Hello,

We build small packing machines and need a servo axis as a kit: one AC servo motor with its matching drive. We expect to take 20,000 kits a year.

The motor must give 750 W: 2.39 N m continuously at 3000 rpm, and 7.17 N m for up to 3 s when we accelerate. A belt pulley loads the shaft with 335 N sideways at mid-key, 20.5 mm from the mounting face, and up to 167.5 N along it. The bearings should last 20,000 hours at that speed.

It bolts to our existing mounts for an 80 mm frame: 70 h7 pilot, 3 mm high, and four 6.6 mm holes on a 90 mm circle. The shaft is 19 h6 and 35 mm long, with a 6 x 6 x 25 key and an M6 thread in its end. Apart from its leads, the motor may reach 120 mm behind the mounting face and 65 mm above its axis. It is washed down (IP65) and works in air of up to 40 C. Short leads end in our harness's square plugs at 4.14 mm pitch, four poles for power and nine for feedback.

The drive runs on 220 V single phase in a cabinet at up to 40 C, to IP20. It may be 60 mm wide, 210 mm high and 200 mm deep without plugs, and is held by M4 screws. Our cables need a 44-pole high-density D-sub with posts 47.04 mm apart, a six-pin IEEE 1394 socket for feedback, two RJ45 sockets for an RS-485 chain, and an eleven-place 5.08 mm power header.

At power-up the drive must know the shaft's angle within one turn. A fitter must be able to read faults and change settings without a computer. Our stop circuit drops an enable signal and opens a mains contactor.

The whole kit should weigh no more than 3.5 kg.

Regards

**Design reasoning**

**What the belt does to the shaft**

The bearings' centres lie 13 and 78.5 mm behind the mounting face. With 335 N acting 20.5 mm in front of it, the rear bearing carries 335 x 33.5 / 65.5 = 171 N and the front one 506 N. The front bearing also takes the 167.5 N of thrust, so it is the larger: a 6204 in front, a 6202 behind. A forward pull adds to the 60 N of the wave washer behind the rear bearing, so the thrust is 227.5 N at worst. With a catalogue rating of 12.7 kN and an equivalent load of 0.56 x 506 + 1.95 x 227.5 = 727 N, the 6204 reaches (12,700 / 727)³ million turns, or about 30,000 h at 3000 rpm.

The front bearing locates the shaft in both directions, between shoulders and circlips. The rear one floats against a wave washer, so the shaft can grow with heat. The shaft is C45. At its circlip groove, 19 mm across, the belt bends it with 335 x 26.5 / (π x 19³ / 32) = 13 MPa, which is low even with the notch counted.

**7.17 N m inside an 80 mm square**

The square leaves room for a 75 mm stator with a 48 mm bore. With a 36 mm stack, peak torque asks for a shear of 7.17 / (2π x 0.0235² x 0.036) = 57 kPa at the rotor's surface, and rated torque for 19 kPa. That needs rare-earth magnets: ten bonded NdFeB arcs under a glass-fibre band, with a 0.5 mm running gap.

A distributed winding would cross its coils at both ends and lengthen the motor. I put one coil on each of twelve teeth instead, and the end turns reach only 5.9 mm past the stack. Eight poles would also suit twelve slots, but ten give a better winding factor (0.933 against 0.866) and 60 small cogging steps a turn instead of 24.

With 38 turns a coil the motor makes 32 V per 1000 rpm, so 96 V at rated speed. The 311 V link can supply up to 311 / √2 = 220 V. Rated torque takes about 4.8 A warm. Peak torque takes about 16 A, a 22.6 A crest, from a 30 A power module.

All coils are wound the same way round. A ring-shaped board joins them in star and does the reversing in its tracks.

**A housing that grips when hot and lets a key in**

A cast-iron housing would add roughly 0.6 kg and break the mass limit, so it is aluminium, with flange and barrel in one piece. The heads of the M6 flange bolts reach to 40 mm from the axis. The barrel is therefore 39.9 mm in radius there, and four corner channels leave a way for the key. With the barrel's draft the gap is about 0.2 mm, less than a casting's tolerance, so the bolts' seats must still be spot-faced. The ridges beside them are about 9 mm thick, which suits a gravity die better than a pressure die. The bores are turned first, and the pilot and mounting face are then turned from them, so they run true to the shaft.

The stator is shrunk in with 0.09 mm. At 85 C aluminium outgrows steel by 9.5e-6 x 75 x 65 = 0.046 mm, which leaves about half. The seat is held to JS7 because the loosest fit has little to spare. At 105 C that fit, about 0.06 mm, would be used up, unless the hotter stack gives some back. So a 2 mm pin locks the stack to the housing. It is driven in under the outlet cap, whose gasket seals its hole, and ends in a notch in five of the sheets. Peak torque puts 7.17 / 0.0375 = 191 N on it, a shear of 61 MPa, which hardened steel bears easily. Its notch is 2.5 mm wide, though, so a loose stack could knock 0.25 mm each way; the fit at 105 C must be worked out with the stack's own heat before release.

**Sealing, and reading the angle**

A lip seal closes the shaft, an O-ring squeezed by a fifth closes the rear shield, and flat gaskets sit under the two plastic covers. The screws of shield and outlet cap lie outside their seals, and the encoder cover's threads are blind.

An optical encoder would need a clean disc beside warm grease. I use a magnet in a brass hub on the shaft's end, 2.5 mm from the board that is to carry the angle sensor. That will read the angle at power-up without a battery.

The power lead enters through a gland in a cap on top, where its earth core is screwed to the housing. The phase cores pass through a rubber bush to the star board. The encoder lead has a moulded strain relief in the rear cover.

**Two upright boards beside a finned plate**

The power board measures about 153 x 156 mm, so it can't lie across a 60 mm width. It stands parallel to the side wall, with the control board 8 mm to its left on spacers and an insulating barrier between them. A sink across the back would leave the power devices only the board's rear edge. A side sink lets them all lie on one milled face: module, bridge, brake transistor and braking resistor. Three of the four 22 mm link capacitors fill the space in front of it, and the fourth lies across above them.

I left out a fan, which would wear and draw in dust. The price is heat. Conduction in module and bridge loses about 3 x 4.3 A x 1.5 V + 3 A x 1.8 V = 25 W, before switching and braking. The six fins' flanks, about 0.030 m², shed roughly 0.030 x 8 x 50 = 12 W at a 50 K rise. The rest must leave through the back plate, the other faces and the cabinet. A thermistor beside the module stops the drive at 90 C. So a fan must blow through the fins after all: conduction alone asks for 25 / (0.030 x 50) = 17 W/m²K instead of 8, and switching and braking come on top.

**A front for plugs and fingers**

The sockets face forward, except the RJ45 pair, which opens upward because the front's height is used up. Five digits and four keys serve the fitter. A hinged flap guards the keys, and its sprung cheeks hold it where it is left. The sink's upper arm and the control board's edge lie behind the display board and take the finger's push.

**Making 20,000 a year**

Each motor has 72 stator and 72 rotor sheets, 1.44 million of each a year, so they are stamped and interlocked into packs in the die. A punch that works only on five of the stator sheets cuts the pin's notch. The rear shield and heat sink are pressure die-cast in A380, with draft on their walls and machining only on seats, spigot and its groove, faces, holes and threads. The drive's case is moulded in flame-retardant PC-ABS and the motor's covers in glass-filled PA6, with slides for side openings. Films and gaskets are die-cut. Bearings, seals, magnets, sockets and power devices are bought.

**Assembly and service**

The wound stator is shrunk in, lined up by a peg through the pin's hole. The pin, the front bearing and its circlip follow, and the rotor enters from behind. The phases are soldered while the rear is still open; then the shield, encoder and covers go on. A spare loop of encoder wire lets the rear cover lie aside while its plug goes in.

In the drive the power parts and the two large boards are fixed to the sink from the left. The display board plugs in from the front, the shell slides over until it latches, and the fascia snaps on.

**Check against the brief**

- Mounting, shaft, plugs and sockets: met, once the bolts' seats are spot-faced. The shaft reaches 35 mm from the mounting face; its 19 mm seat ends level with the pilot's front, so 32 mm of it can be used.
- Rated torque: to be tested. The housing is estimated at 87 to 105 C and relies on a metal mount to draw heat. That burns a hand, so the motor carries a hot-surface sign on one side, repeated in the rating plate's print on the other, and your machine must keep hands off it. Your word on that guard and on the metal mount is still outstanding.
- Peak torque: to be tested. 16 A for 3 s exceeds the continuous ratings of the 9 A lead plug and the 15 A header. Their makers must give short-time ratings, and the module's junction temperature has to be calculated, since its 30 A holds for a 25 C case.
- Bearing life: met by calculation for the steel, 30,000 h, but not shown for the grease, which governs at up to 105 C. A high-temperature grease must be specified; grease and seal life are to be tested.
- Motor envelope: met, 108.2 mm behind the face and 56 mm above the axis.
- IP65: to be tested. The shaft seal, O-ring and gaskets are FKM, because NBR would be near its limit at 105 C. The gland's insert and the TPE strain relief must stand that heat too. The square plugs aren't sealed, so please confirm that they will sit out of the wash.
- Drive size: met, 51 mm wide, 175 mm high and 165 mm deep. With the flap swinging it needs 185 and 176 mm, which leaves 25 mm of height for the fan.
- 750 W continuously in 40 C air: missed. The fins alone don't shed the heat, and they are the design's weakest point. The fan's size, its seat and finger guard under the fins, and its supply have still to be worked out; then the drive must be tested with it.
- IP20: to be tested; the vents are 1.6 mm wide.
- Angle at power-up: not shown yet. The magnet's field repeats only once a turn, but the sensor isn't in the model yet and must be chosen for the housing's heat.
- Display and keys: met, with five digits and four keys.
- Stop: met through the enable input and your contactor. The drive has no safe-torque-off input of its own. The link still holds ½ x 1560 µF x (311 V)² = 75 J when the contactor opens, so your risk assessment must tell me whether to add one.
- Mass: to be weighed with the fan. It is 3.18 kg by estimate without it, leaving 0.32 kg for the fan.

Two more weak spots remain. Three link capacitors would carry 2.1 A of ripple each, which is allowed at 65 C but not at 105 C. The fourth brings each to 2.1 x 3 / 4 = 1.6 A, which is just the limit at 105 C. The upper cabinet screw has only about 60 mm in front of it, so it needs a short or angled driver.

I have yet to put the fan, the angle sensor and the bolts' spot-faces into the model below. I won't release it without them, nor before the capacitors' temperature and ripple are measured.

design.py (build123d, millimetres) builds the pieces and their assembly, and ends with product, the parts list, where each made piece names the folder of its shop programs. Its other words: bodies: what moves as one, the first standing still; joins: how the copies of a body hold; joints: a tree, each at 0 in the pose drawn; holds_by: the pair that keeps a setting, or hand, or load; stops: copies that meet at the end of a range; cables: drawn only; order: each copy with the way it comes from, and how far; show: about six seconds of the product at work; stands: false if it is held, hung or bolted down; mounted: what a wall, door or bench holds; carries: the load of its use; yearly: how many are made in a year; spec: the ratings, loads, sizes and flows of such a product; drives: what moves each axis; tools: tool points with their payload; tolerances: datums, sizes and fits that matter, by piece. Part 1 of 3:

FILE: design.py
"""AC servo kit: a 750 W motor of 80 mm frame with its single-phase drive."""
import math
from functools import cache

from build123d import *


ON = (Align.CENTER, Align.CENTER, Align.MIN)
UNDER = (Align.CENTER, Align.CENTER, Align.MAX)
CUT = Mode.SUBTRACT


def tan(degrees):
    return math.tan(math.radians(degrees))


def polar(radius, degrees):
    return radius * math.cos(math.radians(degrees)), radius * math.sin(math.radians(degrees))


def corners(x, y):
    return [(x, y), (-x, y), (-x, -y), (x, -y)]


# ---------------------------------------------------------------- motor sizes
# Stations run along the shaft, from the mounting face to the rear; Y is up.
FRAME, FRAME_R, FLANGE_T, HOUSING_L, HOUSING_DRAFT = 80, 5, 7.5, 81, 0.6
RIDGE, BARREL_R, RIDGE_R, CHANNEL_R = 26, 39.9, 1.5, 3  # the barrel clears the heads of M6 socket screws, 10 across
PILOT_D, PILOT_H, BOLT_CIRCLE, BOLT_HOLE = 70, 3, 90, 6.6  # flange of the 80 frame: pilot 70 h7, four holes on 90
RECESS_R, BOSS_R, BOSS_Z, POCKET_Z, FRONT_RIB = 30.5, 22.5, -2, 2.5, 5
EDGE_BREAK = 0.3  # round the mounting face, and at both mouths of its holes
STOCK, DIE_STOCK, LEAD_IN = 0.5, 1.1, 0.5  # machining stock on pressure and on gravity die castings
SEAL_D, SEAL_W, SEAL_Z, SEAL_STOP_D = 30, 5, 3.5, 28.6  # the shaft circlip needs 28.4 while it is spread
FRONT_BEARING, FRONT_BEARING_Z = (20, 28.6, 47, 14), 6  # 6204: bore, inner ring, outside, width
REAR_BEARING, REAR_BEARING_Z = (15, 21.4, 35, 11), 73  # 6202
FRONT_WALL_Z, HUB_R, HUB_END, RELIEF_D = 5.5, 27.5, 23.5, 41
BORE_CLIP_D, BORE_CLIP_T, SHAFT_CLIP_D, SHAFT_CLIP_T, CLIP_PLAY = 49.5, 1.75, 19, 1.2, 0.1  # DIN 472 and DIN 471 grooves
SPIGOT_D, SPIGOT_L, CORE_DRAFT = 75.2, 3.5, 0.9
CASE_SCREWS, CASE_TAP = corners(21.5, 35.2), 11

STATOR_D, STATOR_BORE, SHRINK_FIT, STACK_STOP = 75, 48, 0.09, 0.8  # 0.044 of the fit is left with the housing at 85 C
STACK_Z, SHEET_T, SHEETS = 31, 0.5, 72
STACK_L = SHEET_T * SHEETS
SLOTS, TOOTH_W, SLOT_TOP, SLOT_FLOOR, SLOT_MOUTH, SLOT_R = 12, 6, 25, 33.6, 2.4, 0.6
LINER_T, END_PLATE_T, FENCE_H, FENCE_R, COIL_END, NEEDLE_W = 0.25, 1.5, 6.5, 35.4, 4.4, 1.8
WEDGE_W, SEPARATOR_T, END_RING_R, END_RING_BORE = 6.2, 0.5, 36.2, 47.4  # the front bearing passes through the ring
INTERLOCK_D, INTERLOCK_H, INTERLOCK_FIT, INTERLOCK_R, INTERLOCKS = 2, 0.3, 0.02, 34.5, 4  # half-sheared pegs that lock the sheets into packs
PEG_D, PEG_R, PEG_ANGLES = 1.2, 34.8, (0, 120, 240)
NOTCHED, NOTCH_FROM, NOTCH_W, NOTCH_R = 5, 62, 2.5, 35.9  # the sheets that the stator pin enters; the others keep their whole yoke
PIN_D, PIN_L, PIN_FIT, PIN_Z = 2, 5, 0.01, STACK_Z + (NOTCH_FROM + NOTCHED / 2) * SHEET_T
STAR_T, STAR_R, STAR_BORE, WIRE_D, TAIL_R, TAIL_ANGLE = 1.2, 36.6, 48.4, 0.75, 26.5, 7
STAR_Z, TAIL_HOLE = STACK_Z + STACK_L + FENCE_H, 1
TAILS = [360 * (k + 0.5) / SLOTS + side * TAIL_ANGLE for k in range(SLOTS) for side in (-1, 1)]
# The winding of 12 slots and 10 poles, tooth by tooth (winding factor 0.933). All coils are wound the same way round;
# the star board leads the current in at a coil's first tail (+) or at its second (-)
WINDING = ("W+", "W-", "V-", "V+", "U+", "U-", "W-", "W+", "V+", "V-", "U-", "U+")
PHASE_PAD_R, PHASE_PADS, CORE_PITCH = 31, {"U": 106, "V": 90, "W": 74}, 5.5
POLES, CORE_R, MAGNET_T, MAGNET_ARC, BAND_T = 10, 20.3, 3, 30, 0.2
CORE_SEAT_D, CORE_KEY_W, CORE_KEY_Y, CORE_FIT = 22, 4, 10, 0.04

SHAFT_D, SHAFT_L, END_TAP, END_TAP_L = 19, 35, 6, 12  # 19 h6 x 35, M6 in the end
KEY_W, KEY_L, KEY_Z, KEY_FLOOR, KEY_ANGLE = 6, 25, -20.5, 6, 160  # DIN 6885 A 6 x 6 x 25
COLLAR_D, ABUTMENT_D, STUB_D, STUB_Z, SHAFT_END, BEARING_FIT = 26, 19.5, 8, 85, 92, 0.01

SHIELD_T, SHIELD_FLOOR, SHIELD_HUB_R, SHIELD_RING_R, SHIELD_HOLE, SHIELD_DRAFT = 7, 3.5, 20.8, 34.8, 20, 2
WAVE_GAP, O_BORE, O_CORD, O_GROOVE_D, O_GROOVE_W, O_Z = 1, 73.5, 1, 73.6, 1.4, -1.6
ENCODER_POSTS, ENCODER_POST_D, ENCODER_Z, ENCODER_R = corners(12.5, 12.5), 5.5, 98.5, 22.5
EARTH_Z, TERMINAL_EYE, TERMINAL_L, TERMINAL_T, TERMINAL_BEND = 70, 3.8, 5, 0.8, 40  # the earth screw, under the outlet cap
ENCODER_HUB_D, ENCODER_HUB_Z, ENCODER_HUB_L, SENSOR_MAGNET = 12, 85, 11, (6, 2.5)
HUB_BORE_L, HUB_HOLE, HUB_PLAY, MAGNET_PLAY = 7.5, 5, 0.03, 0.05
ENCODER_SOCKET_Y, ENCODER_SOCKET, PLUG_OUT = 19, (8.3, 4.1, 4.3), 2  # JST GH, four ways
SERVICE_LOOP, SERVICE_LOOP_R = (-1, 16, 104), 6  # centre and radius of the encoder wires' loop behind the board
GASKET_T, GASKET_GAP, COVER_FOOT_D, BOARD_T = 1.5, 1.2, 5.4, 1.6  # the gaskets are squeezed by a fifth
COVER_R, COVER_L, COVER_WALL, COVER_EAR, COVER_SCALLOP = 36, 19, 2, 3, 3.6
COVER_FILLET, COVER_ROOM_R = COVER_WALL / 2, 1.5  # inside, under its roof and beside its scallops
COVER_SCREWS = [polar(31, 45 + 90 * k) for k in range(4)]
COVER_Z = HOUSING_L + SHIELD_T + GASKET_GAP
GLAND_THREAD, GLAND_GRIP, GLAND_D, GLAND_L = 10, 4, 14, 11
OUTLET_Y, OUTLET_Z, OUTLET_STEPS = 38.5, 9.5, [(14, 13, 7.5), (12, 11, 11)]  # the encoder lead's strain relief: width, length and height of each step
OUTLET_NECK_D, OUTLET_NECK_L, OUTLET_BARB, OUTLET_BARB_L, OUTLET_FIT = 10, 5.2, 0.6, 1.5, 0.3
CAP_W, CAP_L, CAP_H, CAP_Z, CAP_SEAT, CAP_WALL, CAP_EAR, CAP_SCALLOP = 34, 24, 15, 68.5, 41, 2, 3, 2.9
CAP_SCREWS, CAP_GLAND_H, CAP_ROOM_W, GASKET_WEB = corners(13.8, 8.8), 7.7, 15, 3
WIRE_SLOT, BUSH_T, BUSH_FIT, CAP_TAP, CAP_TAP_SPARE = (15, 4), 3, 0.3, 3.7, 1.6
PLATE_L, PLATE_W, PLATE_T, PLATE_Z, SIGN_R = 55, 30, 0.2, 46, 16
LEAD_D, CORE_D, PAIR_D, SHRINK_SLEEVE_D, SHRINK_SLEEVE_L = 6, 1.8, 1, 7, 14
WIRE_SLOT_Z = STAR_Z + STAR_T + CORE_D / 2  # the phase cores come in level with the star board's face
PLUG_PITCH, PLUG_L, PLUG_NOSE = 4.14, 23.7, 9  # Mini-Universal MATE-N-LOK
BOOT_W, BOOT_NECK, BOOT_L, BOOT_TAIL, BOOT_STRETCH = 18.5, 13, 27, 12, 0.07
BAND_W, BAND_WALL, BAND_STRANDS = 5, 1, [(0.5, -4.5), (-5.5, 2.5), (1, 5.5), (6, -0.5)]

# ---------------------------------------------------------------- drive sizes
# x from the left face, y from the front face, z from the fascia's lower edge.
FASCIA_W, CASE_W, CASE_H, CASE_D, CASE_WALL, CASE_DRAFT, CASE_R = 40, 44, 161, 160, 2, 0.6, 1.2
CRANK = [(2.5, 14.5), (23, 10.5), (45, 13), (162, 0)]  # height, and how far the side lines run back there
SEAM, RAMP_RUN, RAMP_RISE = 13.7, 8, 4.1
GROOVES, GROOVE_FIRST, GROOVE_PITCH, GROOVE_TOP, GROOVE_W, GROOVE_DEPTH = 5, 36.3, 10.1, 152.5, 1, 0.5
SINK_EDGE = [(99, -15), (99, 57), (97, 62), (97, 145), (92, 150.5), (92, 165)]  # where the shell meets the sink: y, z
VENT_W, VENT_FIRST, VENT_PITCH = 1.6, 7.7, 5.1
REAR_VENTS = [[(98, 119), (124, 145)], [(98, 107), (112, 131), (136, 145)], [(98, 119), (124, 145)]]
TOP_VENTS = REAR_VENTS + [[(68, 86)], [(68, 86)], [(24, 45), (50, 71), (76, 86)], [(17, 31), (35, 60), (65, 86)]]
BOTTOM_VENTS = [[(38, 59), (64, 86)] + rear for rear in REAR_VENTS + [[]] * 4]
BUS_WINDOW, BLANK_POCKET, POCKET_DEPTH, CEILING_T = (6, 23, 25.5, 58.5), (5.5, 69, 16, 91), 2, 3.3
LATCH_Z, LATCH_W, LATCH_ROOT, LATCH_SLIT, LATCH_WINDOW, BARB = 78.5, 11.5, 89, 1.4, (91.5, 95, 7.5), 0.7
REAR_HOOKS, REAR_HOOK_Y, HOOK_W = (10, 152), 155, 3
REAR_EYES, EYE_W, EYE_BRIDGE, TONGUE_W, TONGUE_T, TONGUE_PLAY = (30, 132), 13, 1.3, 8, 1.4, 0.1  # eyes in the back plate hold the left wall on those hooks
SIDE_TABS, TAB_W, TAB_T, TAB_REACH, TAB_PLAY, BARB_L = (33, 120), 6, 1.4, 12, 0.1, 3
TAB_NOSE, TAB_CHAMFER = 1.5, 0.6  # lead-in on the tabs' tips and in the shell's mouth
SHUT_OFF = 5  # lean of the faces on which the shell's cavity shuts on its core

HEAD_Y, LEDGE_Z, LEDGE_RISE = 5, 134, 2
FASCIA_FILLET = CASE_WALL / 2  # where its walls meet inside, and at the root of its ledge
STRIP_LINE, STRIP_DEPTH = [(22.5, 140), (22.5, 81.5), (30, 77), (30, -2)], 0.5
PANEL, PANEL_DEPTH = (6, 138.8, 34, 158.5), 0.7
DISPLAY_W, DISPLAY_H, DISPLAY_T, DISPLAY_Z, DIGITS, DIGIT_PITCH = 25, 10.6, 5.5, 151.3, 5, 4.8
KEYS, KEY_PITCH, KEYS_Z, KEY_CAP_D, KEY_CAP_L, KEY_STEM_D, KEY_TRAVEL = 4, 6.2, 141.8, 4, 3.8, 2, 0.25
SWITCH_W, SWITCH_T, SWITCH_H, KEY_SOCKET, KEY_BRIM = 4.5, 2.5, 5, 2, (5.6, 0.8)
KEY_RIBS, KEY_RIB_R, KEY_GRIP, WINDOW_PLAY = 6, 0.3, 0.1, 0.4
KEYS_X = [FASCIA_W / 2 + KEY_PITCH * (k - (KEYS - 1) / 2) for k in range(KEYS)]
SERVICE_SLOT, LAMP_X, LAMP_Z, LAMP_HOLE = (7, 1.8, 137.4), 6.2, 50, 2.4
PIVOT_Y, PIVOT_Z, PIVOT_D, NOTCH = 7.5, 158, 2.4, (1.7, 12, 154.3)
PIVOT_L, PIVOT_PLAY, FRICTION_R, FRICTION_H = 1.55, 0.2, 2.2, 0.65  # the pivots' shoulders spread the flap's cheeks by 0.25 each
FLAP_T, FLAP_EDGE, FLAP_LIP, FLAP_OPEN, FLAP_STOP = 1.5, 136.2, 3, 103, 111.4

BASE_X, BASE_T, SINK_LOW, SINK_TOP, SINK_W, CROWN, SINK_DRAFT = 27.5, 2.5, -1, 162, 45, 3.5, 2
BACK_T, FRONT_WALL_T = 3.6, 2.6
FINS, FIN_FIRST, FIN_PITCH, FIN_ROOT, FIN_TOP, FIN_STEP = 6, 106.5, 8.2, 3, 146, (33.5, 149)
EJECTOR_D, EJECTOR_ROWS = 5.2, [(138.5, 103, 62.5, 21.5), (128.5, 90, 51.5, 6.5)]
EAR_HOLE, EAR_HOLE_D = (38.3, 157), 5  # for an M4 cabinet screw
FOOT_X = 9  # lower ear with the second cabinet screw's slot
LUG_DROP, LUG_T, EARTH_SCREWS_X, EARTH_SCREWS_Z = 12, 6, (32, 40.5), -6.5
PAD_X, PAD = 27, (102, 18, 149, 147)  # milled face under the power devices
ARM_W, ARM_T, POST_D, SINK_TAP = 7, 4, 6, 6.5
SPACER_POSTS, SPACER_L = [(28, LATCH_Z), (84, LATCH_Z), (28, 132), (84, 132)], 8
BOARD_POSTS = [(18, 6.5), (104, 6.5), (143, 6.5), (104, 154.5), (143, 154.5)]
SHEET, FILM_T = (98.5, 14, 153, 149.5), 0.5
BARRIER_SHEET, BARRIER_X, BARRIER_HOLE = (19, 62, 96, 138), 14.5, 6

POWER_X, BOARD_FRONT = 18, 2.3
CONTROL_X = POWER_X - SPACER_L - BOARD_T
CONTROL_STEP_Z = 132.5  # the control board's front part ends under the fascia's ledge
BRAKE_Y, WIRE_NOTCH_W, WIRE_NOTCH_Z = 129, 10, 151.5  # the braking resistor's wires come over the power board's top edge
POWER_OUTLINE = [(BOARD_FRONT, 2.5), (149, 2.5), (149, 13.5), (155, 13.5), (155, 148.5), (149, 148.5), (149, 158.5),
                 *[(BRAKE_Y + side * WIRE_NOTCH_W / 2, z) for side, z in ((1, 158.5), (1, WIRE_NOTCH_Z), (-1, WIRE_NOTCH_Z), (-1, 158.5))],
                 (95, 158.5), (95, 156.5), (62, 156.5), (62, 138), (20.5, 138), (20.5, 62.5), (BOARD_FRONT, 62.5)]
DISPLAY_Y, DISPLAY_BOARD = 11.1, (4.5, 133.5, 35.5, 156.9)
KEY_REST_Y, KEY_REST_TOP = DISPLAY_Y + BOARD_T, 148  # the sink's upper arm and the control board's edge lie behind the keys and take the finger's push
DISPLAY_BOSS, DISPLAY_TAB_W, DISPLAY_TAP = (6, 10), 10, 5.5  # the display board is screwed to that arm's end
DISPLAY_SCREW = (BASE_X + DISPLAY_BOSS[0] / 2, SPACER_POSTS[2][1])
LINK_Z, LINK_WAYS, LINK_PITCH, LINK_SOCKET_L, LINK_NOTCH = 148, 4, 2.54, 8.5, (1.5, 11)  # the display board's header and its socket
LINK_PINS_Y = KEY_REST_Y + LINK_PITCH + LINK_SOCKET_L + 1.5
CONTROL_OUTLINE = [(BOARD_FRONT, 63), (92, 63), (92, 156.5), (KEY_REST_Y, 156.5),
                   *[(KEY_REST_Y + deep * LINK_NOTCH[0], LINK_Z + side * LINK_NOTCH[1] / 2) for deep, side in ((0, 1), (1, 1), (1, -1), (0, -1))],
                   (KEY_REST_Y, CONTROL_STEP_Z), (BOARD_FRONT, CONTROL_STEP_Z)]
MODULE_AT, MODULE_SIZE, MODULE_ROWS = (125.2, 82.6), (44.4, 22, 5.4), 25.2  # SDIP-25L
MODULE_SCREW_SPAN, MODULE_SCREW_RISE = 39.3, 0.85  # its two open slots lie off the middle, toward the control row
MODULE_PINS = ((-20.6, -15.9, -11.2, -6.5, 0, 6.5, 11.2, 15.9, 20.6),
               (-20.65, -18.3, -15.95, -13.6, -10, -7.65, -4.05, -1.7, 0.65, 4.25, 6.6, 10.2, 12.55, 14.9, 18.5, 20.85))  # its power and control rows
BRIDGE_AT, CHOPPER_AT, DEVICE_PINS_Z = (114, 27), (140, 27), 46  # GBU and TO-220F, by their screws
BRIDGE_SIZE, BRIDGE_RISE, BRIDGE_PITCH, CHOPPER_SIZE, CHOPPER_RISE, CHOPPER_TAB, CHOPPER_PITCH = (22, 18.5, 3.5), 5, 5.08, (10.2, 16, 4.6), 4.7, 2.6, 3.8
LEAD_HOLE, CHOPPER_HOLE, LEAD_PLAY, LEAD_STUB = 1.4, 1.1, 0.2, 1  # plated holes for the power parts' leads
BRIDGE_PINS, CHOPPER_PINS = ([(at[0] + pitch * (k - (count - 1) / 2), DEVICE_PINS_Z) for k in range(count)]
                             for at, pitch, count in ((BRIDGE_AT, BRIDGE_PITCH, 4), (CHOPPER_AT, CHOPPER_PITCH, 3)))
RESISTOR_AT, RESISTOR_SIZE, RESISTOR_SCREW_SPAN, RESISTOR_EAR = (126.5, 135), (45, 20, 5.5), 37, 1.5
RESISTOR_WIRES = (2.4, 2.6)  # apart, and above the pad
PROBE_AT, PROBE_RING_D, PROBE_T, PROBE_L, PROBE_D, PROBE_WIRE_D = (FIN_FIRST + 2 * FIN_PITCH, 103), 7, 0.6, 11, 3.4, 0.8  # thermistor in a ring lug, just above the module
PROBE_SOCKET_AT, PROBE_SOCKET = (76, 124.5), (5.8, 4.1, 4.3)  # JST GH, two ways, by its mouth
MODULE_SCREWS = [(MODULE_AT[0] + s * MODULE_SCREW_SPAN / 2, MODULE_AT[1] + MODULE_SCREW_RISE) for s in (-1, 1)]
RESISTOR_SCREWS = [(RESISTOR_AT[0] + s * RESISTOR_SCREW_SPAN / 2, RESISTOR_AT[1]) for s in (-1, 1)]
DEVICE_SCREWS, ACCESS_D = [*MODULE_SCREWS, BRIDGE_AT, CHOPPER_AT], 7
PAD_SCREWS = [*DEVICE_SCREWS, *RESISTOR_SCREWS, PROBE_AT]
CAN_D, CAN_L, CANS_Y, CAN_PINS_Z, CAN_PITCH = 22, 50, (38, 60.5, 83), 70, 10
CAN_PAD, CAN_PAD_T = (29, 15.5, 92, 67.5), 0.25  # film between the cans and the mains tracks
UPPER_CAN, UPPER_PAD = (86, 96), (33, 87, 82, 105)  # the fourth can lies across, above the others: its leads, and its film
BRAKE_SOCKET_AT, BRAKE_PITCH, BRAKE_SOCKET, BRAKE_WIRE_D = (BRAKE_Y, 40.8), 7.92, (11.8, 11, 7), 1.6  # JST VH
BRAKE_PINS, BRAKE_HOLE = [(BRAKE_SOCKET_AT[0] + s * BRAKE_PITCH / 2, BRAKE_SOCKET_AT[1]) for s in (-1, 1)], 1.7
STACK_AT, STACK_WAYS, STACK_PITCH = (77, 146), 12, 2  # board-to-board header
LAMP_PINS_Y, HEADER_PINS_Y = (12, 14.54), 6.5
HEADER_Z, HEADER_PITCH, HEADER_WAYS, HEADER_GAP, HEADER_FRONT, HEADER_H = 32.6, 5.08, 11, 6, -3.5, 8.6  # 5.08 pluggable header
DSUB_Z, DSUB_POSTS, DSUB_FLANGE, DSUB_Y, DSUB_NOSE, DSUB_BODY = 105.5, 47.04, (12.5, 53), 1.5, (39.3, 7.9, 6.2), 15  # D-sub, shell size B, high density
DSUB_LOCKS = [(BOARD_FRONT + 10.89, DSUB_Z + s * 23.55) for s in (-1, 1)]  # its board locks
DSUB_ROOM, DSUB_POST_ROOM = 1.5, 6.6  # the fascia's opening leaves room for the plug's shell and screws, and hides the flange
FIREWIRE_ROOM, FIREWIRE_NOTCHES = 0.8, (19, 3.6)  # its opening, with a notch on each side for the plug's latches
FIREWIRE_Z, FIREWIRE_SIZE, FIREWIRE_FRONT = 70.7, (13, 7.6, 16), -3  # IEEE 1394, six pins
JACKS_Y, JACK_PITCH, JACKS_SIZE, JACKS_TOP = 43, 14, (13.3, 30, 15.6), 157.3  # RJ45, two ways
SOCKETS_X = CONTROL_X + BOARD_T

# ---------------------------------------------------------------- where the two units stand
DRIVE = Pos(0, 0, LUG_DROP)
MOTOR = Location((-97, -1, FRAME / 2), (0, 0, 3)) * Plane((0, 0, 0), (-1, 0, 0), (0, 1, 0)).location
ROTOR = MOTOR * Rot(0, 0, KEY_ANGLE)


def aimed(at, way, side):
    """A place whose z runs along way, and whose x lies as near to side as it can."""
    z = Vector(way).normalized()
    return Plane(at, Vector(side) - z * Vector(side).dot(z), z).location


# the loose ends of the motor's two leads, and the band that holds their loop
POWER_PLUG = MOTOR * aimed((11, 78, 65), (3, -3, 9), (1, 0, 0))
ENCODER_PLUG = MOTOR * aimed((20, 67, 42), (7, 2, 7), (1, 0, -1))
BAND = MOTOR * aimed((0, 55, 24), (1, 2, 7), (1, 0, 0))
# their ways outside the motor, as point and heading: the loops in front of the band, the power lead's end and the encoder lead's arch
POWER_LOOP = [((8, 44, 2), (1, -3, -9)), ((0, 38, -18), (-8, -1, -5)), ((-21, 42, -19), (-8, 4, 4)), ((-28, 54, -4), (3, 4, 8))]
ENCODER_LOOP = [((17, 46, -1), (0, -2, -10)), ((-3, 43, -23), (-10, 1, -1)), ((-23, 53, -11), (-1, 6, 8))]
POWER_END, ENCODER_ARCH = ((8, 76, 52), (2, 6, 8)), ((-3, 64, 80), (-1, 0, -10))


# ---------------------------------------------------------------- shared features
def turned(profile):
    """A solid of revolution about Z through (radius, z) points."""
    with BuildPart() as p:
        with BuildSketch(Plane.XZ):
            Polygon(*profile, align=None)
        revolve(axis=Axis.Z)
    return p.part


def block(x0, y0, z0, x1, y1, z1):
    with BuildPart() as p:
        with Locations((x0, y0, z0)):
            Box(x1 - x0, y1 - y0, z1 - z0, align=Align.MIN)
    return p.part


def prism(plane, outline, amount, taper=0):
    with BuildPart() as p:
        with BuildSketch(plane):
            Polygon(*outline, align=None)
        extrude(amount=abs(amount), dir=plane.z_dir * math.copysign(1, amount), taper=taper)
    return p.part


def drafted(section, amount, degrees):
    """A section drawn up Z, with its sides leaning in."""
    with BuildPart() as p:
        extrude(section, amount=amount)
        draft(p.faces() - p.faces().filter_by(Axis.Z), Plane.XY, degrees)
    return p.part


def window(x0, y0, x1, y1):
    return [(x0, y0), (x1, y0), (x1, y1), (x0, y1)]


def tapped_hole(d, pitch, depth, spare=3):
    """A blind tapped hole down from z = 0: the thread, then so many spare pitches of the tap drill, and its point."""
    core, end = (d - pitch) / 2, depth + spare * pitch
    return turned([(0, 0), (d / 2, 0), (d / 2, -depth), (core, -depth), (core, -end), (0, -end - core * tan(20))])


# ---------------------------------------------------------------- motor housing
def frame_section(inset):
    """The square frame with its four corner channels, which leave a key's way to the flange bolts."""
    half, ridge = FRAME / 2 - inset, RIDGE - inset
    with BuildSketch() as s:
        Circle(BARREL_R - inset)
        Rectangle(2 * half, 2 * half, mode=Mode.INTERSECT)
        Rectangle(2 * half, 2 * ridge)
        Rectangle(2 * ridge, 2 * half)
        fillet([v for v in s.vertices() if math.hypot(v.X, v.Y) > BARREL_R + 1], RIDGE_R)
        fillet([v for v in s.vertices() if math.hypot(v.X, v.Y) < BARREL_R + 0.1], CHANNEL_R)
    return s.sketch


@cache
def housing_casting():
    mouth, seat, rear = SPIGOT_D / 2 - DIE_STOCK, FRONT_BEARING[2] / 2 - DIE_STOCK, HOUSING_L + DIE_STOCK
    foot = mouth - (rear - FRONT_WALL_Z) * tan(CORE_DRAFT)
    hub_end, hub_lean = HUB_END + DIE_STOCK, (HUB_END - FRONT_WALL_Z) * tan(2.5)
    with BuildPart() as p:
        with BuildSketch():
            RectangleRounded(FRAME, FRAME, FRAME_R)
        extrude(amount=FLANGE_T, taper=HOUSING_DRAFT)
        add(drafted(frame_section(0), rear, HOUSING_DRAFT))
        with BuildSketch():
            RectangleRounded(FRAME, FRAME, FRAME_R)
        extrude(amount=-DIE_STOCK)
        add(turned([(0, 0), (PILOT_D / 2 + DIE_STOCK + 0.2, 0), (PILOT_D / 2 + DIE_STOCK, -PILOT_H), (RECESS_R + 0.3, -PILOT_H), (RECESS_R + 0.1, BOSS_Z), (0, BOSS_Z)]))
        with BuildSketch(mode=Mode.PRIVATE) as pockets:
            Circle(RECESS_R)
            Circle(BOSS_R, mode=CUT)
            with PolarLocations(RECESS_R - 4, 3, 90):
                Rectangle(12, FRONT_RIB, mode=CUT)
            fillet(pockets.vertices(), 1.2)
        add(prism(Plane.XZ.offset(2 - FRAME / 2), window(-CAP_W / 2 - 0.5, CAP_Z - CAP_L / 2 - 0.5, CAP_W / 2 + 0.5, rear),
                  FRAME / 2 - 2 - CAP_SEAT - DIE_STOCK, taper=5))  # pad under the outlet cap
        add([Pos(0, 0, BOSS_Z) * drafted(face, POCKET_Z - BOSS_Z, 6) for face in pockets.faces()], mode=CUT)
        # the room for the stator, and the front bearing's hub
        add(turned([(0, -PILOT_H), (SEAL_D / 2 - DIE_STOCK, -PILOT_H), (SEAL_D / 2 - DIE_STOCK - 0.5, SEAL_Z - DIE_STOCK), (SEAL_STOP_D / 2 - DIE_STOCK, SEAL_Z - DIE_STOCK),
                    (SEAL_STOP_D / 2 - DIE_STOCK, FRONT_BEARING_Z - 0.8), (RELIEF_D / 2 - 1, FRONT_BEARING_Z - 0.8), (RELIEF_D / 2, FRONT_BEARING_Z + DIE_STOCK),
                    (seat - hub_lean, FRONT_BEARING_Z + DIE_STOCK), (seat, hub_end), (HUB_R, hub_end), (HUB_R + hub_lean, FRONT_WALL_Z + 1),
                    (HUB_R + hub_lean + 1, FRONT_WALL_Z), (foot - 1, FRONT_WALL_Z), (foot, FRONT_WALL_Z + 1), (mouth, rear), (0, rear)]), mode=CUT)
    return p.part


def housing_bores():
    """Radius and station of the bores that are turned from the rear: spigot, stator seat, then the hub's end and the bearing's seat."""
    spigot, stator, bearing = SPIGOT_D / 2, STATOR_D / 2, (FRONT_BEARING[2] - BEARING_FIT) / 2
    lead, relief = STACK_Z + STACK_L + 1, STACK_Z - FENCE_H - 0.5
    return ([(spigot + 0.3, HOUSING_L), (spigot, HOUSING_L - 0.6), (spigot, lead + 1), (stator, lead), (stator, STACK_Z), (stator - STACK_STOP, STACK_Z),
             (stator - STACK_STOP, relief), (stator - 2.5, relief)],
            [(HUB_R + 1, HUB_END + DIE_STOCK), (HUB_R + 1, HUB_END), (bearing + LEAD_IN, HUB_END), (bearing, HUB_END - LEAD_IN),
             (bearing, FRONT_BEARING_Z), (RELIEF_D / 2 - 1.5, FRONT_BEARING_Z)])


def make_housing():
    clip_z = FRONT_BEARING_Z + FRONT_BEARING[3]
    with BuildPart() as p:
        add(housing_casting())
        add(turned([(PILOT_D / 2 - LEAD_IN, -PILOT_H), (PILOT_D / 2, LEAD_IN - PILOT_H), (PILOT_D / 2, 0), (FRAME, 0), (FRAME, -PILOT_H)]), mode=CUT)
        add(turned([(0, BOSS_Z), (SEAL_D / 2 + LEAD_IN, BOSS_Z), (SEAL_D / 2, BOSS_Z + LEAD_IN), (SEAL_D / 2, SEAL_Z), (SEAL_STOP_D / 2, SEAL_Z),
                    (SEAL_STOP_D / 2, FRONT_BEARING_Z), (0, FRONT_BEARING_Z)]), mode=CUT)
        add(block(-FRAME, -FRAME, HOUSING_L, FRAME, FRAME, HOUSING_L + DIE_STOCK), mode=CUT)
        for bore in housing_bores():
            add(turned([(0, bore[0][1]), *bore, (0, bore[-1][1])]), mode=CUT)
        with Locations((0, 0, clip_z)):
            Cylinder(BORE_CLIP_D / 2, BORE_CLIP_T + CLIP_PLAY, align=ON, mode=CUT)
        with PolarLocations(BOLT_CIRCLE / 2, 4, 45):
            Cylinder(BOLT_HOLE / 2, FLANGE_T, align=ON, mode=CUT)
        face = p.faces().filter_by(Plane.XY).sort_by_distance((FRAME / 2, 0, 0))[0]
        mouths = p.edges().filter_by(GeomType.CIRCLE).filter_by(lambda e: math.isclose(e.radius, BOLT_HOLE / 2))
        chamfer(face.outer_wire().edges() + mouths, EDGE_BREAK)
        tap = tapped_hole(4, 0.7, CASE_TAP)
        with Locations(*[(x, y, HOUSING_L) for x, y in CASE_SCREWS]):
            add(tap, mode=CUT)
        # milled seat of the outlet cap, with the slot for the cores, the earth screw's thread and the stator pin's hole; the cap's screws lie outside the gasket, so their holes are blind
        add(block(-RIDGE, CAP_SEAT, 0, RIDGE, FRAME, HOUSING_L), mode=CUT)
        with BuildSketch(Plane.XZ.offset(-CAP_SEAT)):
            with Locations((0, WIRE_SLOT_Z)):
                SlotOverall(*WIRE_SLOT)
            with Locations((0, EARTH_Z)):
                Circle(3 / 2)
            with Locations((0, PIN_Z)):
                Circle(PIN_D / 2)
        extrude(amount=6, mode=CUT)
        tap = tapped_hole(2.5, 0.45, CAP_TAP, CAP_TAP_SPARE)
        with Locations(*[Location((x, CAP_SEAT, CAP_Z + z), (-90, 0, 0)) for x, z in CAP_SCREWS]):
            add(tap, mode=CUT)
    return p.part


# ---------------------------------------------------------------- rear shield (z = 0 on the housing)
SHIELD_HUB_END = REAR_BEARING_Z - HOUSING_L - LEAD_IN
SHIELD_SEAT_END = REAR_BEARING_Z - HOUSING_L + REAR_BEARING[3] + WAVE_GAP
SHIELD_SPIGOT_R, SHIELD_SEAT_R = SPIGOT_D / 2 - 0.02, REAR_BEARING[2] / 2 + 0.005
COVER_TAP, ENCODER_TAP = 6, 6


@cache
def shield_casting():
    seat, lean = REAR_BEARING[2] / 2 - STOCK, (SHIELD_FLOOR - SHIELD_HUB_END) * tan(3)
    with BuildPart() as p:
        with BuildSketch(Plane.XY.offset(-STOCK)):
            add(frame_section(HOUSING_L * tan(HOUSING_DRAFT)))
        extrude(amount=SHIELD_T + STOCK, taper=SHIELD_DRAFT)
        add(turned([(0, -STOCK), (SPIGOT_D / 2 + STOCK, -STOCK), (SPIGOT_D / 2 + 0.3, -SPIGOT_L), (0, -SPIGOT_L)]))
        add(turned([(0, -SPIGOT_L), (SHIELD_RING_R, -SPIGOT_L), (SHIELD_RING_R - 0.4, SHIELD_FLOOR - 0.8), (SHIELD_RING_R - 1.2, SHIELD_FLOOR), (0, SHIELD_FLOOR)]), mode=CUT)
        add(turned([(0, SHIELD_HUB_END), (SHIELD_HUB_R, SHIELD_HUB_END), (SHIELD_HUB_R + lean, SHIELD_FLOOR - 0.8), (SHIELD_HUB_R + lean + 0.8, SHIELD_FLOOR), (0, SHIELD_FLOOR)]))
        add(turned([(0, SHIELD_HUB_END), (seat + 0.1, SHIELD_HUB_END), (seat + 0.1 - lean, SHIELD_SEAT_END - STOCK), (SHIELD_HOLE / 2 + 0.3, SHIELD_SEAT_END - STOCK),
                    (SHIELD_HOLE / 2, SHIELD_T), (0, SHIELD_T)]), mode=CUT)
        with BuildSketch(Plane.XY.offset(SHIELD_FLOOR)):
            with PolarLocations(math.hypot(*COVER_SCREWS[0]) + 3, 4, 45):
                RectangleRounded(13.4, 7.4, 3.6)
            Circle(SHIELD_RING_R + 1.5, mode=Mode.INTERSECT)
        extrude(amount=-SHIELD_FLOOR - 3, taper=3.5)
        with Locations(*[(x, y, SHIELD_T) for x, y in ENCODER_POSTS]):
            Cone(ENCODER_POST_D / 2 + 0.5, ENCODER_POST_D / 2, ENCODER_Z - HOUSING_L - SHIELD_T, align=ON)
    return p.part


def make_shield():
    spigot, seat = SHIELD_SPIGOT_R, SHIELD_SEAT_R
    with BuildPart() as p:
        add(shield_casting())
        add(turned([(spigot - 0.3, -SPIGOT_L), (spigot, 0.3 - SPIGOT_L), (spigot, O_Z - O_GROOVE_W / 2), (O_GROOVE_D / 2, O_Z - O_GROOVE_W / 2),
                    (O_GROOVE_D / 2, O_Z + O_GROOVE_W / 2), (spigot, O_Z + O_GROOVE_W / 2), (spigot, 0), (FRAME, 0), (FRAME, -SPIGOT_L)]), mode=CUT)
        add(turned([(0, SHIELD_HUB_END), (seat + LEAD_IN, SHIELD_HUB_END), (seat, SHIELD_HUB_END + LEAD_IN), (seat, SHIELD_SEAT_END), (0, SHIELD_SEAT_END)]), mode=CUT)
        with Locations(*CASE_SCREWS):
            Cylinder(4.5 / 2, SHIELD_T, align=ON, mode=CUT)
        m3, m25 = tapped_hole(3, 0.5, COVER_TAP), tapped_hole(2.5, 0.45, ENCODER_TAP)
        with Locations(*[(x, y, SHIELD_T) for x, y in COVER_SCREWS]):
            add(m3, mode=CUT)
        with Locations(*[(x, y, ENCODER_Z - HOUSING_L) for x, y in ENCODER_POSTS]):
            add(m25, mode=CUT)
    return p.part


# ---------------------------------------------------------------- stator
def slot_half(distance):
    """Half the width of a slot between parallel teeth, at that distance from the axis."""
    return distance * tan(180 / SLOTS) - TOOTH_W / 2 / math.cos(math.pi / SLOTS)


def slot_corners(inset=0):
    side = inset / math.cos(math.pi / SLOTS)
    top, floor = SLOT_TOP + inset, SLOT_FLOOR - inset
    return [(top, side - slot_half(top)), (floor, side - slot_half(floor)), (floor, slot_half(floor) - side), (top, slot_half(top) - side)]


def slotted_ring(outer, bore):
    with BuildSketch() as slot:
        Polygon(*slot_corners(), align=None)
        fillet(slot.vertices(), SLOT_R)
        with Locations((SLOT_TOP - 1, 0)):
            Rectangle(4, SLOT_MOUTH)
    with BuildSketch() as s:
        Circle(outer)
        Circle(bore, mode=CUT)
        with PolarLocations(0, SLOTS):
            add(slot.sketch, mode=CUT)
    return s.sketch


STATOR_INTERLOCKS = [polar(INTERLOCK_R, 180 / SLOTS + 360 * k / INTERLOCKS) for k in range(INTERLOCKS)]


def lamination(section, interlocks):
    """One sheet; each peg presses into the pit of the next."""
    with BuildPart() as p:
        extrude(section, amount=SHEET_T)
        with Locations(*interlocks):
            Cylinder((INTERLOCK_D + INTERLOCK_FIT) / 2, SHEET_T + INTERLOCK_H, align=ON)
            Cylinder(INTERLOCK_D / 2, INTERLOCK_H, align=ON, mode=CUT)
    return p.part


def make_stator_lamination():
    return lamination(slotted_ring((STATOR_D + SHRINK_FIT) / 2, STATOR_BORE / 2), STATOR_INTERLOCKS)


def make_notched_lamination():
    """One of the sheets that the stator pin enters."""
    with BuildSketch() as s:
        add(slotted_ring((STATOR_D + SHRINK_FIT) / 2, STATOR_BORE / 2))
        with Locations((0, NOTCH_R)):
            Rectangle(NOTCH_W, 5, align=(Align.CENTER, Align.MIN), mode=CUT)
    return lamination(s.sketch, STATOR_INTERLOCKS)


def make_stator_pin():
    """Its outer end is z = 0."""
    r = (PIN_D + PIN_FIT) / 2
    return turned([(0, -PIN_L), (r - 0.2, -PIN_L), (r, 0.2 - PIN_L), (r, -0.2), (r - 0.2, 0), (0, 0)])


LINER_L, WEDGE_TOP = STACK_L + 2 * END_PLATE_T, SLOT_TOP + 2 * LINER_T


def make_slot_liner():
    with BuildPart() as p:
        with BuildSketch() as s:
            Polygon(*slot_corners(), align=None)
            fillet(s.vertices(), SLOT_R)
            offset(amount=-LINER_T, mode=CUT)
            with Locations((SLOT_TOP, 0)):
                Rectangle(2, SLOT_MOUTH, mode=CUT)
        extrude(amount=LINER_L)
    return p.part


def make_slot_wedge():
    """A folded T: its flange overlaps the liner's lips and shuts the slot, its stem parts the two coils."""
    with BuildPart() as p:
        with BuildSketch():
            with Locations((WEDGE_TOP, 0)):
                Rectangle(LINER_T, WEDGE_W, align=(Align.MAX, Align.CENTER))
                Rectangle(SLOT_FLOOR - LINER_T - WEDGE_TOP, SEPARATOR_T, align=(Align.MIN, Align.CENTER))
        extrude(amount=LINER_L / 2 + COIL_END, both=True)
    return p.part


def make_end_ring():
    """Film between the front end turns and the bearing's hub; it hangs on the end insulator's pegs."""
    with BuildPart() as p:
        with BuildSketch():
            Circle(END_RING_R)
            Circle(END_RING_BORE / 2, mode=CUT)
            with Locations(*[polar(PEG_R, a) for a in PEG_ANGLES]):
                Circle(PEG_D / 2, mode=CUT)
        extrude(amount=LINER_T)
    return p.part


def make_end_insulator():
    with BuildPart() as p:
        extrude(slotted_ring(FENCE_R, STATOR_BORE / 2 + 0.05), amount=END_PLATE_T)
        add(turned([(SLOT_FLOOR + 0.55, END_PLATE_T), (FENCE_R, END_PLATE_T), (FENCE_R - 0.08, FENCE_H), (SLOT_FLOOR + 0.63, FENCE_H)]))
        with BuildSketch(Plane.XY.offset(END_PLATE_T)):
            with PolarLocations(STATOR_BORE / 2 + 0.65, SLOTS, 180 / SLOTS):
                Rectangle(1.1, TOOTH_W - 0.2)
        extrude(amount=FENCE_H - END_PLATE_T, taper=1)
        with Locations(*[(*polar(PEG_R, a), FENCE_H) for a in PEG_ANGLES]):
            Cylinder(0.5, STAR_T + 0.6, align=ON)
        with Locations(*STATOR_INTERLOCKS):  # room for the last sheet's pegs
            Cylinder(INTERLOCK_D / 2 + 0.2, INTERLOCK_H + 0.1, align=ON, mode=CUT)
    return p.part


def make_coil():
    """38 turns on the tooth along X, with the winding needle's way left in each slot: 32 V at 1000 rpm and 1.24 ohm; warm, 2.39 N m at 4.8 A and 7.17 at 16 A."""
    lean, wall = math.radians(180 / SLOTS), LINER_T + 0.1
    half = [(WEDGE_TOP + 0.05, -slot_half(SLOT_TOP)), (WEDGE_TOP + 0.05, -NEEDLE_W / 2),
            (SLOT_FLOOR - wall, -NEEDLE_W / 2), (SLOT_FLOOR - wall, -slot_half(SLOT_FLOOR))]
    half = [(d * math.cos(lean) - w * math.sin(lean), d * math.sin(lean) + w * math.cos(lean)) for d, w in half]
    with BuildPart() as p:
        with BuildSketch(Plane.YZ.offset(SLOT_TOP - 2)):
            RectangleRounded(17.5, LINER_L + 2 * COIL_END, 6.5)
            Rectangle(TOOTH_W + 2 * wall, LINER_L, mode=CUT)
        extrude(amount=SLOT_FLOOR - SLOT_TOP + 4)
        with BuildSketch():
            Polygon(*[(x, -y) for x, y in half], *half[::-1], align=None)
        extrude(amount=LINER_L, both=True, mode=Mode.INTERSECT)
        with Locations(*[(*polar(TAIL_R, side * TAIL_ANGLE), LINER_L / 2 + 1) for side in (-1, 1)]):
            Cylinder(WIRE_D / 2, FENCE_H - END_PLATE_T + STAR_T - 0.7, align=ON)
    return p.part


def make_star_board():
    with BuildPart() as p:
        with BuildSketch():
            Circle(STAR_R)
            Circle(STAR_BORE / 2, mode=CUT)
            with Locations(*[polar(PEG_R, a) for a in PEG_ANGLES]):
                Circle(PEG_D / 2, mode=CUT)
            with Locations(*[polar(TAIL_R, a) for a in TAILS]):
                Circle(TAIL_HOLE / 2, mode=CUT)
        extrude(amount=STAR_T)
    return p.part


# ---------------------------------------------------------------- rotor
CLIP_GROOVE = (FRONT_BEARING_Z - SHAFT_CLIP_T - CLIP_PLAY, FRONT_BEARING_Z)
CORE_SEAT_END = STACK_Z + STACK_L + 2
# diameter, and the station at which it ends
SHAFT_STEPS = [(SHAFT_D - 0.01, -PILOT_H), (FRONT_BEARING[0] + BEARING_FIT, FRONT_BEARING_Z + FRONT_BEARING[3]), (COLLAR_D, STACK_Z),
               (CORE_SEAT_D + CORE_FIT, CORE_SEAT_END), (ABUTMENT_D, REAR_BEARING_Z), (REAR_BEARING[0] + BEARING_FIT, STUB_Z), (STUB_D - HUB_PLAY, SHAFT_END)]


def shaft_profile():
    """Radius and station along the shaft, with a chamfer on each outer edge."""
    points, start, radii = [], -SHAFT_L, [0, *(d / 2 for d, _ in SHAFT_STEPS), 0]
    for before, r, after, (_, end) in zip(radii, radii[1:], radii[2:], SHAFT_STEPS):
        if r - before > 0.6:
            points.append((r - 0.4, start))
        points.append((r, start + 0.4 * (r > before)))
        points += [(r, end - 0.4), (r - 0.4, end)] if r > after else [(r, end)]
        start = end
    return points


def make_shaft():
    with BuildPart() as p:
        add(turned([(0, -SHAFT_L), *shaft_profile(), (0, SHAFT_END)]))
        add(turned(window(SHAFT_CLIP_D / 2, CLIP_GROOVE[0], COLLAR_D, CLIP_GROOVE[1])), mode=CUT)
        tap = tapped_hole(END_TAP, 1, END_TAP_L)
        with Locations(Location((0, 0, -SHAFT_L), (180, 0, 0))):
            add(tap, mode=CUT)
            Cone(0, END_TAP / 2 + 0.5, END_TAP / 2 + 0.5, align=UNDER, mode=CUT)
        with BuildSketch(Plane.YZ.offset(KEY_FLOOR)):
            with Locations((0, KEY_Z)):
                SlotOverall(KEY_L, KEY_W, rotation=90)
        extrude(amount=KEY_W, mode=CUT)
        # groove for the laminations' tongue
        with BuildSketch(Plane.YZ.offset(CORE_KEY_Y)):
            SlotArc(Edge.make_line((0, STACK_Z), (0, CORE_SEAT_END + 1)), CORE_KEY_W)
        extrude(amount=KEY_W, mode=CUT)
    return p.part


def make_key():
    with BuildPart() as p:
        with BuildSketch(Plane.YZ):
            SlotOverall(KEY_L, KEY_W + 0.01, rotation=90)
        extrude(amount=KEY_W)
        chamfer(p.faces().sort_by(Axis.X)[-1].edges(), 0.3)
    return p.part


LIGHTENING_D, LIGHTENING_R, RIB_W, RIB_H = 4, 15, 1.8, 0.8
ROTOR_INTERLOCKS = [polar(LIGHTENING_R, 720 * k / POLES) for k in range(POLES // 2)]


def make_rotor_lamination():
    with BuildSketch() as s:
        Circle(CORE_R)
        with PolarLocations(CORE_R, POLES, 180 / POLES):  # ribs that space the magnets
            RectangleRounded(2 * RIB_H, RIB_W, 0.3)
        Circle(CORE_SEAT_D / 2, mode=CUT)
        with Locations((CORE_KEY_Y + 1.1, 0)):
            RectangleRounded(2, CORE_KEY_W - 0.1, 0.3)
        with PolarLocations(LIGHTENING_R, POLES // 2, 360 / POLES):
            Circle(LIGHTENING_D / 2, mode=CUT)
    return lamination(s.sketch, ROTOR_INTERLOCKS)


def make_magnet():
    with BuildPart() as p:
        with BuildSketch(Plane.XZ.rotated((0, 0, -MAGNET_ARC / 2))):
            Polygon(*window(CORE_R + 0.02, 0, CORE_R + MAGNET_T, STACK_L), align=None)
        revolve(axis=Axis.Z, revolution_arc=MAGNET_ARC)
    return p.part


def make_magnet_band():
    with BuildPart() as p:
        Cylinder(CORE_R + MAGNET_T + BAND_T, STACK_L, align=ON)
        Hole(CORE_R + MAGNET_T)
    return p.part


def make_encoder_hub():
    """Carries the sensor's magnet, and keeps the steel shaft away from it."""
    with BuildPart() as p:
        Cylinder(ENCODER_HUB_D / 2, ENCODER_HUB_L, align=ON)
        Cylinder(STUB_D / 2, HUB_BORE_L, align=ON, mode=CUT)
        chamfer(p.edges().filter_by(GeomType.CIRCLE).group_by(Axis.Z)[0] + p.edges().filter_by(GeomType.CIRCLE).group_by(Axis.Z)[-1], 0.3)
        with Locations((0, 0, ENCODER_HUB_L)):
            Cylinder((SENSOR_MAGNET[0] + MAGNET_PLAY) / 2, SENSOR_MAGNET[1], align=UNDER, mode=CUT)
        Hole(HUB_HOLE / 2)
    return p.part


def make_encoder_board():
    with BuildPart() as p:
        with BuildSketch():
            Circle(ENCODER_R)
            with Locations(*ENCODER_POSTS):
                Circle(2.7 / 2, mode=CUT)
        extrude(amount=BOARD_T)
    return p.part


# ---------------------------------------------------------------- motor covers
def scalloped(radius, scallop, corner=0.8):
    """The cover's round outline, drawn in at its four screws."""
    with BuildSketch() as s:
        Circle(radius)
        with PolarLocations(math.hypot(*COVER_SCREWS[0]) + 5, 4, 45):
            SlotCenterToCenter(10, 2 * scallop, mode=CUT)
        fillet([v for v in s.vertices() if math.hypot(v.X, v.Y) > radius - 0.01 and min(abs(v.X), abs(v.Y)) > 1], corner)
    return s.sketch


@cache
def cover_room():
    with BuildPart() as p:
        add(drafted(scalloped(COVER_R - COVER_WALL, COVER_SCALLOP + COVER_WALL, COVER_ROOM_R), COVER_L - COVER_WALL, 1))
        fillet(p.faces().sort_by(Axis.Z)[-1].edges(), COVER_FILLET)
    return p.part


def make_encoder_cover():
    with BuildPart() as p:
        add(drafted(scalloped(COVER_R, COVER_SCALLOP), COVER_L, 1))
        chamfer(p.faces().sort_by(Axis.Z)[-1].edges(), 0.4)
        Cone(COVER_R, COVER_R - COVER_EAR * tan(1), COVER_EAR, align=ON)
        seat = Plane.XZ.offset(-OUTLET_Y)
        with BuildSketch(seat):
            with Locations((0, OUTLET_Z)):
                RectangleRounded(*OUTLET_STEPS[0][:2], 1)
        extrude(amount=6, taper=-2)
        add(cover_room(), mode=CUT)
        with BuildSketch(seat):
            with Locations((0, OUTLET_Z)):
                Circle(OUTLET_NECK_D / 2)
        extrude(amount=7, mode=CUT)
        with Locations(*COVER_SCREWS):
            Cylinder(COVER_FOOT_D / 2, GASKET_GAP, align=UNDER)  # feet, which the screws draw onto the shield
            Hole(3.4 / 2)
    return p.part


def make_cover_gasket():
    with BuildPart() as p:
        with BuildSketch():
            Circle(COVER_R)
            add(scalloped(COVER_R - GASKET_WEB - 0.2, COVER_SCALLOP + COVER_WALL), mode=CUT)
            with Locations(*COVER_SCREWS):
                Circle(COVER_FOOT_D / 2 + 0.3, mode=CUT)
        extrude(amount=GASKET_T)
    return p.part

CAP_GASKET = (CAP_ROOM_W + 2 * GASKET_WEB, CAP_L)


@cache
def cap_room():
    """The chamber for the cores, two coring pockets beside it and the gasket's rebate."""
    with BuildPart() as p:
        with BuildSketch():
            with Locations((0, (GLAND_GRIP - 2.5) / 2)):
                RectangleRounded(CAP_ROOM_W, CAP_L - GLAND_GRIP - 2.5, 1)
            with GridLocations(CAP_ROOM_W + 10, 1, 2, 1):
                RectangleRounded(4.5, 7.5, 1)
        extrude(amount=CAP_H - CAP_WALL, taper=1)
        Box(CAP_GASKET[0] + 0.6, CAP_L + 2, GASKET_GAP, align=ON)
    return p.part


def make_outlet_cap(hole=GLAND_THREAD):
    """Stands on z = 0, with its gland toward -y."""
    with BuildPart() as p:
        with BuildSketch():
            RectangleRounded(CAP_W, CAP_L, 2.5)
        extrude(amount=CAP_H, taper=1)
        fillet(p.faces().sort_by(Axis.Z)[-1].edges(), 1)
        with BuildSketch(Plane.XY.offset(CAP_EAR)):
            with Locations(*[(x + math.copysign(3, x), y + math.copysign(3, y)) for x, y in CAP_SCREWS]):
                RectangleRounded(2 * CAP_SCALLOP + 6, 2 * CAP_SCALLOP + 6, CAP_SCALLOP)
        extrude(amount=CAP_H, taper=-1, mode=CUT)
        with BuildSketch(Plane.XZ.offset(CAP_L / 2)):
            with Locations((0, CAP_GLAND_H)):
                Circle(GLAND_D / 2 - 0.8)
        extrude(amount=-1)
        add(cap_room(), mode=CUT)
        with BuildSketch(Plane.XZ.offset(CAP_L / 2)):
            with Locations((0, CAP_GLAND_H)):
                Circle(hole / 2)
        extrude(amount=-GLAND_GRIP - 1, mode=CUT)
        with Locations(*CAP_SCREWS):
            Hole(2.9 / 2)
    return p.part


def make_cap_gasket():
    with BuildPart() as p:
        with BuildSketch():
            RectangleRounded(*CAP_GASKET, 1)
            RectangleRounded(CAP_ROOM_W - 0.2, CAP_L - 2 * GASKET_WEB - 0.2, 1, mode=CUT)
        extrude(amount=GASKET_T)
    return p.part


def make_core_bush():
    """Squeezed into the housing's slot; it keeps the phase cores off its edges and holds them still above their pads."""
    with BuildPart() as p:
        with BuildSketch():
            SlotOverall(*(size + BUSH_FIT for size in WIRE_SLOT))
            with GridLocations(CORE_PITCH, 1, len(PHASE_PADS), 1):
                Circle(CORE_D / 2, mode=CUT)
        extrude(amount=BUSH_T)
    return p.part


def make_heat_sign():
    """A triangle with its tip up, printed with the hot-surface sign."""
    with BuildPart() as p:
        with BuildSketch() as s:
            Polygon(*[polar(SIGN_R, 90 + 120 * k) for k in range(3)], align=None)
            fillet(s.vertices(), 2)
        extrude(amount=PLATE_T)
    return p.part


def make_rating_plate():
    with BuildPart() as p:
        with BuildSketch():
            RectangleRounded(PLATE_L, PLATE_W, 2)
        extrude(amount=PLATE_T)
    return p.part


# ---------------------------------------------------------------- drive shell and fascia
def grown(y):
    """How far the drafted walls have moved out at that depth."""
    return y * tan(CASE_DRAFT)


def crank(z):
    (z0, a), (z1, b) = next(pair for pair in zip(CRANK, CRANK[1:]) if z <= pair[1][0])
    return a + (b - a) * max(z - z0, 0) / (z1 - z0)


def cranked(outline, beyond=5):
    """A plan outline drawn up the drive along the cranked side lines."""
    with BuildPart() as p:
        for z, back in [(CRANK[0][0] - beyond, CRANK[0][1]), *CRANK, (CRANK[-1][0] + beyond, CRANK[-1][1])]:
            with BuildSketch(Plane.XY.offset(z)):
                Polygon(*[(x, y + back) for x, y in outline], align=None)
        loft(ruled=True)
    return p.part


def sleeve(width, inset, y0, y1, rounded=True):
    """The case's drafted section from y0 to y1, less inset all round."""
    with BuildSketch() as s:
        with Locations((width / 2, CASE_H / 2)):
            Rectangle(width + 2 * (grown(y1) - inset), CASE_H + 2 * (grown(y1) - inset))
    with BuildPart() as p:
        add(Plane.XZ.offset(-y1) * drafted(s.sketch, y1 - y0, CASE_DRAFT))
        if rounded:
            fillet([e for e in p.edges() if e.bounding_box().size.Y > 1], 0.6 if inset else CASE_R)
    return p.part


def ceiling(depth):
    """A plane that lies so far under the drafted top."""
    return Plane((0, 0, CASE_H - depth), (1, 0, 0), (0, -tan(CASE_DRAFT), 1))


def ramp(run, inset=0):
    """A point of the slope that widens the shell behind the seam."""
    return FASCIA_W + 0.2 - inset + run * RAMP_RISE / RAMP_RUN, SEAM + run


@cache
def shell_room(rear=CASE_D):
    with BuildPart() as p:
        add(sleeve(CASE_W, CASE_WALL, SEAM - 1, rear))
        add(cranked([ramp(-1, 2.25), ramp(16, 2.25), (50, SEAM + 16), (50, -20), (-5, -20), (-5, SEAM - 1)]), mode=CUT)
        # the top is thicker round the bus window and the blank pocket
        add(prism(ceiling(CEILING_T), [(3.2, 0), (28, 0), (27.2, 60.5), (18.2, 60.5), (17.7, 93), (4.2, 93)], CEILING_T), mode=CUT)
    return p.part


def groove(y, side):
    """One cranked line in the left or right wall."""
    line = [(y + crank(z), z) for z in (-2, *(z for z, _ in CRANK[:-1]), GROOVE_TOP)]
    floor = CASE_W / 2 + side * (CASE_W / 2 - GROOVE_DEPTH + grown(y + 8))
    return prism(Plane.YZ.offset(floor), [(a - GROOVE_W / 2, z) for a, z in line] + [(a + GROOVE_W / 2, z) for a, z in line[::-1]], 2 * side)


def shell_front(reach=5):
    """What lies in front of the shell: the seam, and the ramp with its one line."""
    right, front = CASE_W + reach, -4 * reach
    return cranked([(-reach, front), (right, front), (right, SEAM + 16), ramp(16), ramp(4.3), ramp(4.3, 0.55), ramp(3), ramp(0), (-reach, SEAM)], reach)


def shell_lead_ins():
    """A ramp in the shell's mouth for each of the fascia's tabs, as a wedge whose back and flanks lean."""
    ramps = []
    for place, *_ in fascia_tabs():
        mouth = SEAM + crank(place.position.Z)
        root, tip = mouth - TAB_NOSE, mouth + 2 * TAB_NOSE
        slope = prism(Plane.YZ.offset(-TAB_W), [(root, 2 * TAB_CHAMFER), (tip, -TAB_CHAMFER), (tip, -CASE_WALL), (root, -CASE_WALL)], 2 * TAB_W)
        ramps.append(place * (slope & prism(Plane.XZ.offset(-root), window(-TAB_W / 2, -2 * TAB_CHAMFER, TAB_W / 2, CASE_WALL), root - tip, taper=SHUT_OFF)))
    return ramps


TONGUE_X = CASE_WALL - grown(CASE_D - BACK_T) - TONGUE_T


def eye_rebate():
    """Takes the left wall's rear edge down to a tongue with a chamfered tip, about z = 0."""
    root, tip = CASE_D - BACK_T, CASE_D - 0.5
    with BuildPart() as p:
        add(block(-5, root, -EYE_W / 2 - 0.5, CASE_WALL, CASE_D, EYE_W / 2 + 0.5))
        add(prism(Plane.XY.offset(-TONGUE_W / 2), [(CASE_WALL, root), (TONGUE_X, root), (TONGUE_X, tip - 1.6), (TONGUE_X + 0.9, tip), (CASE_WALL, tip)], TONGUE_W), mode=CUT)
    return p.part
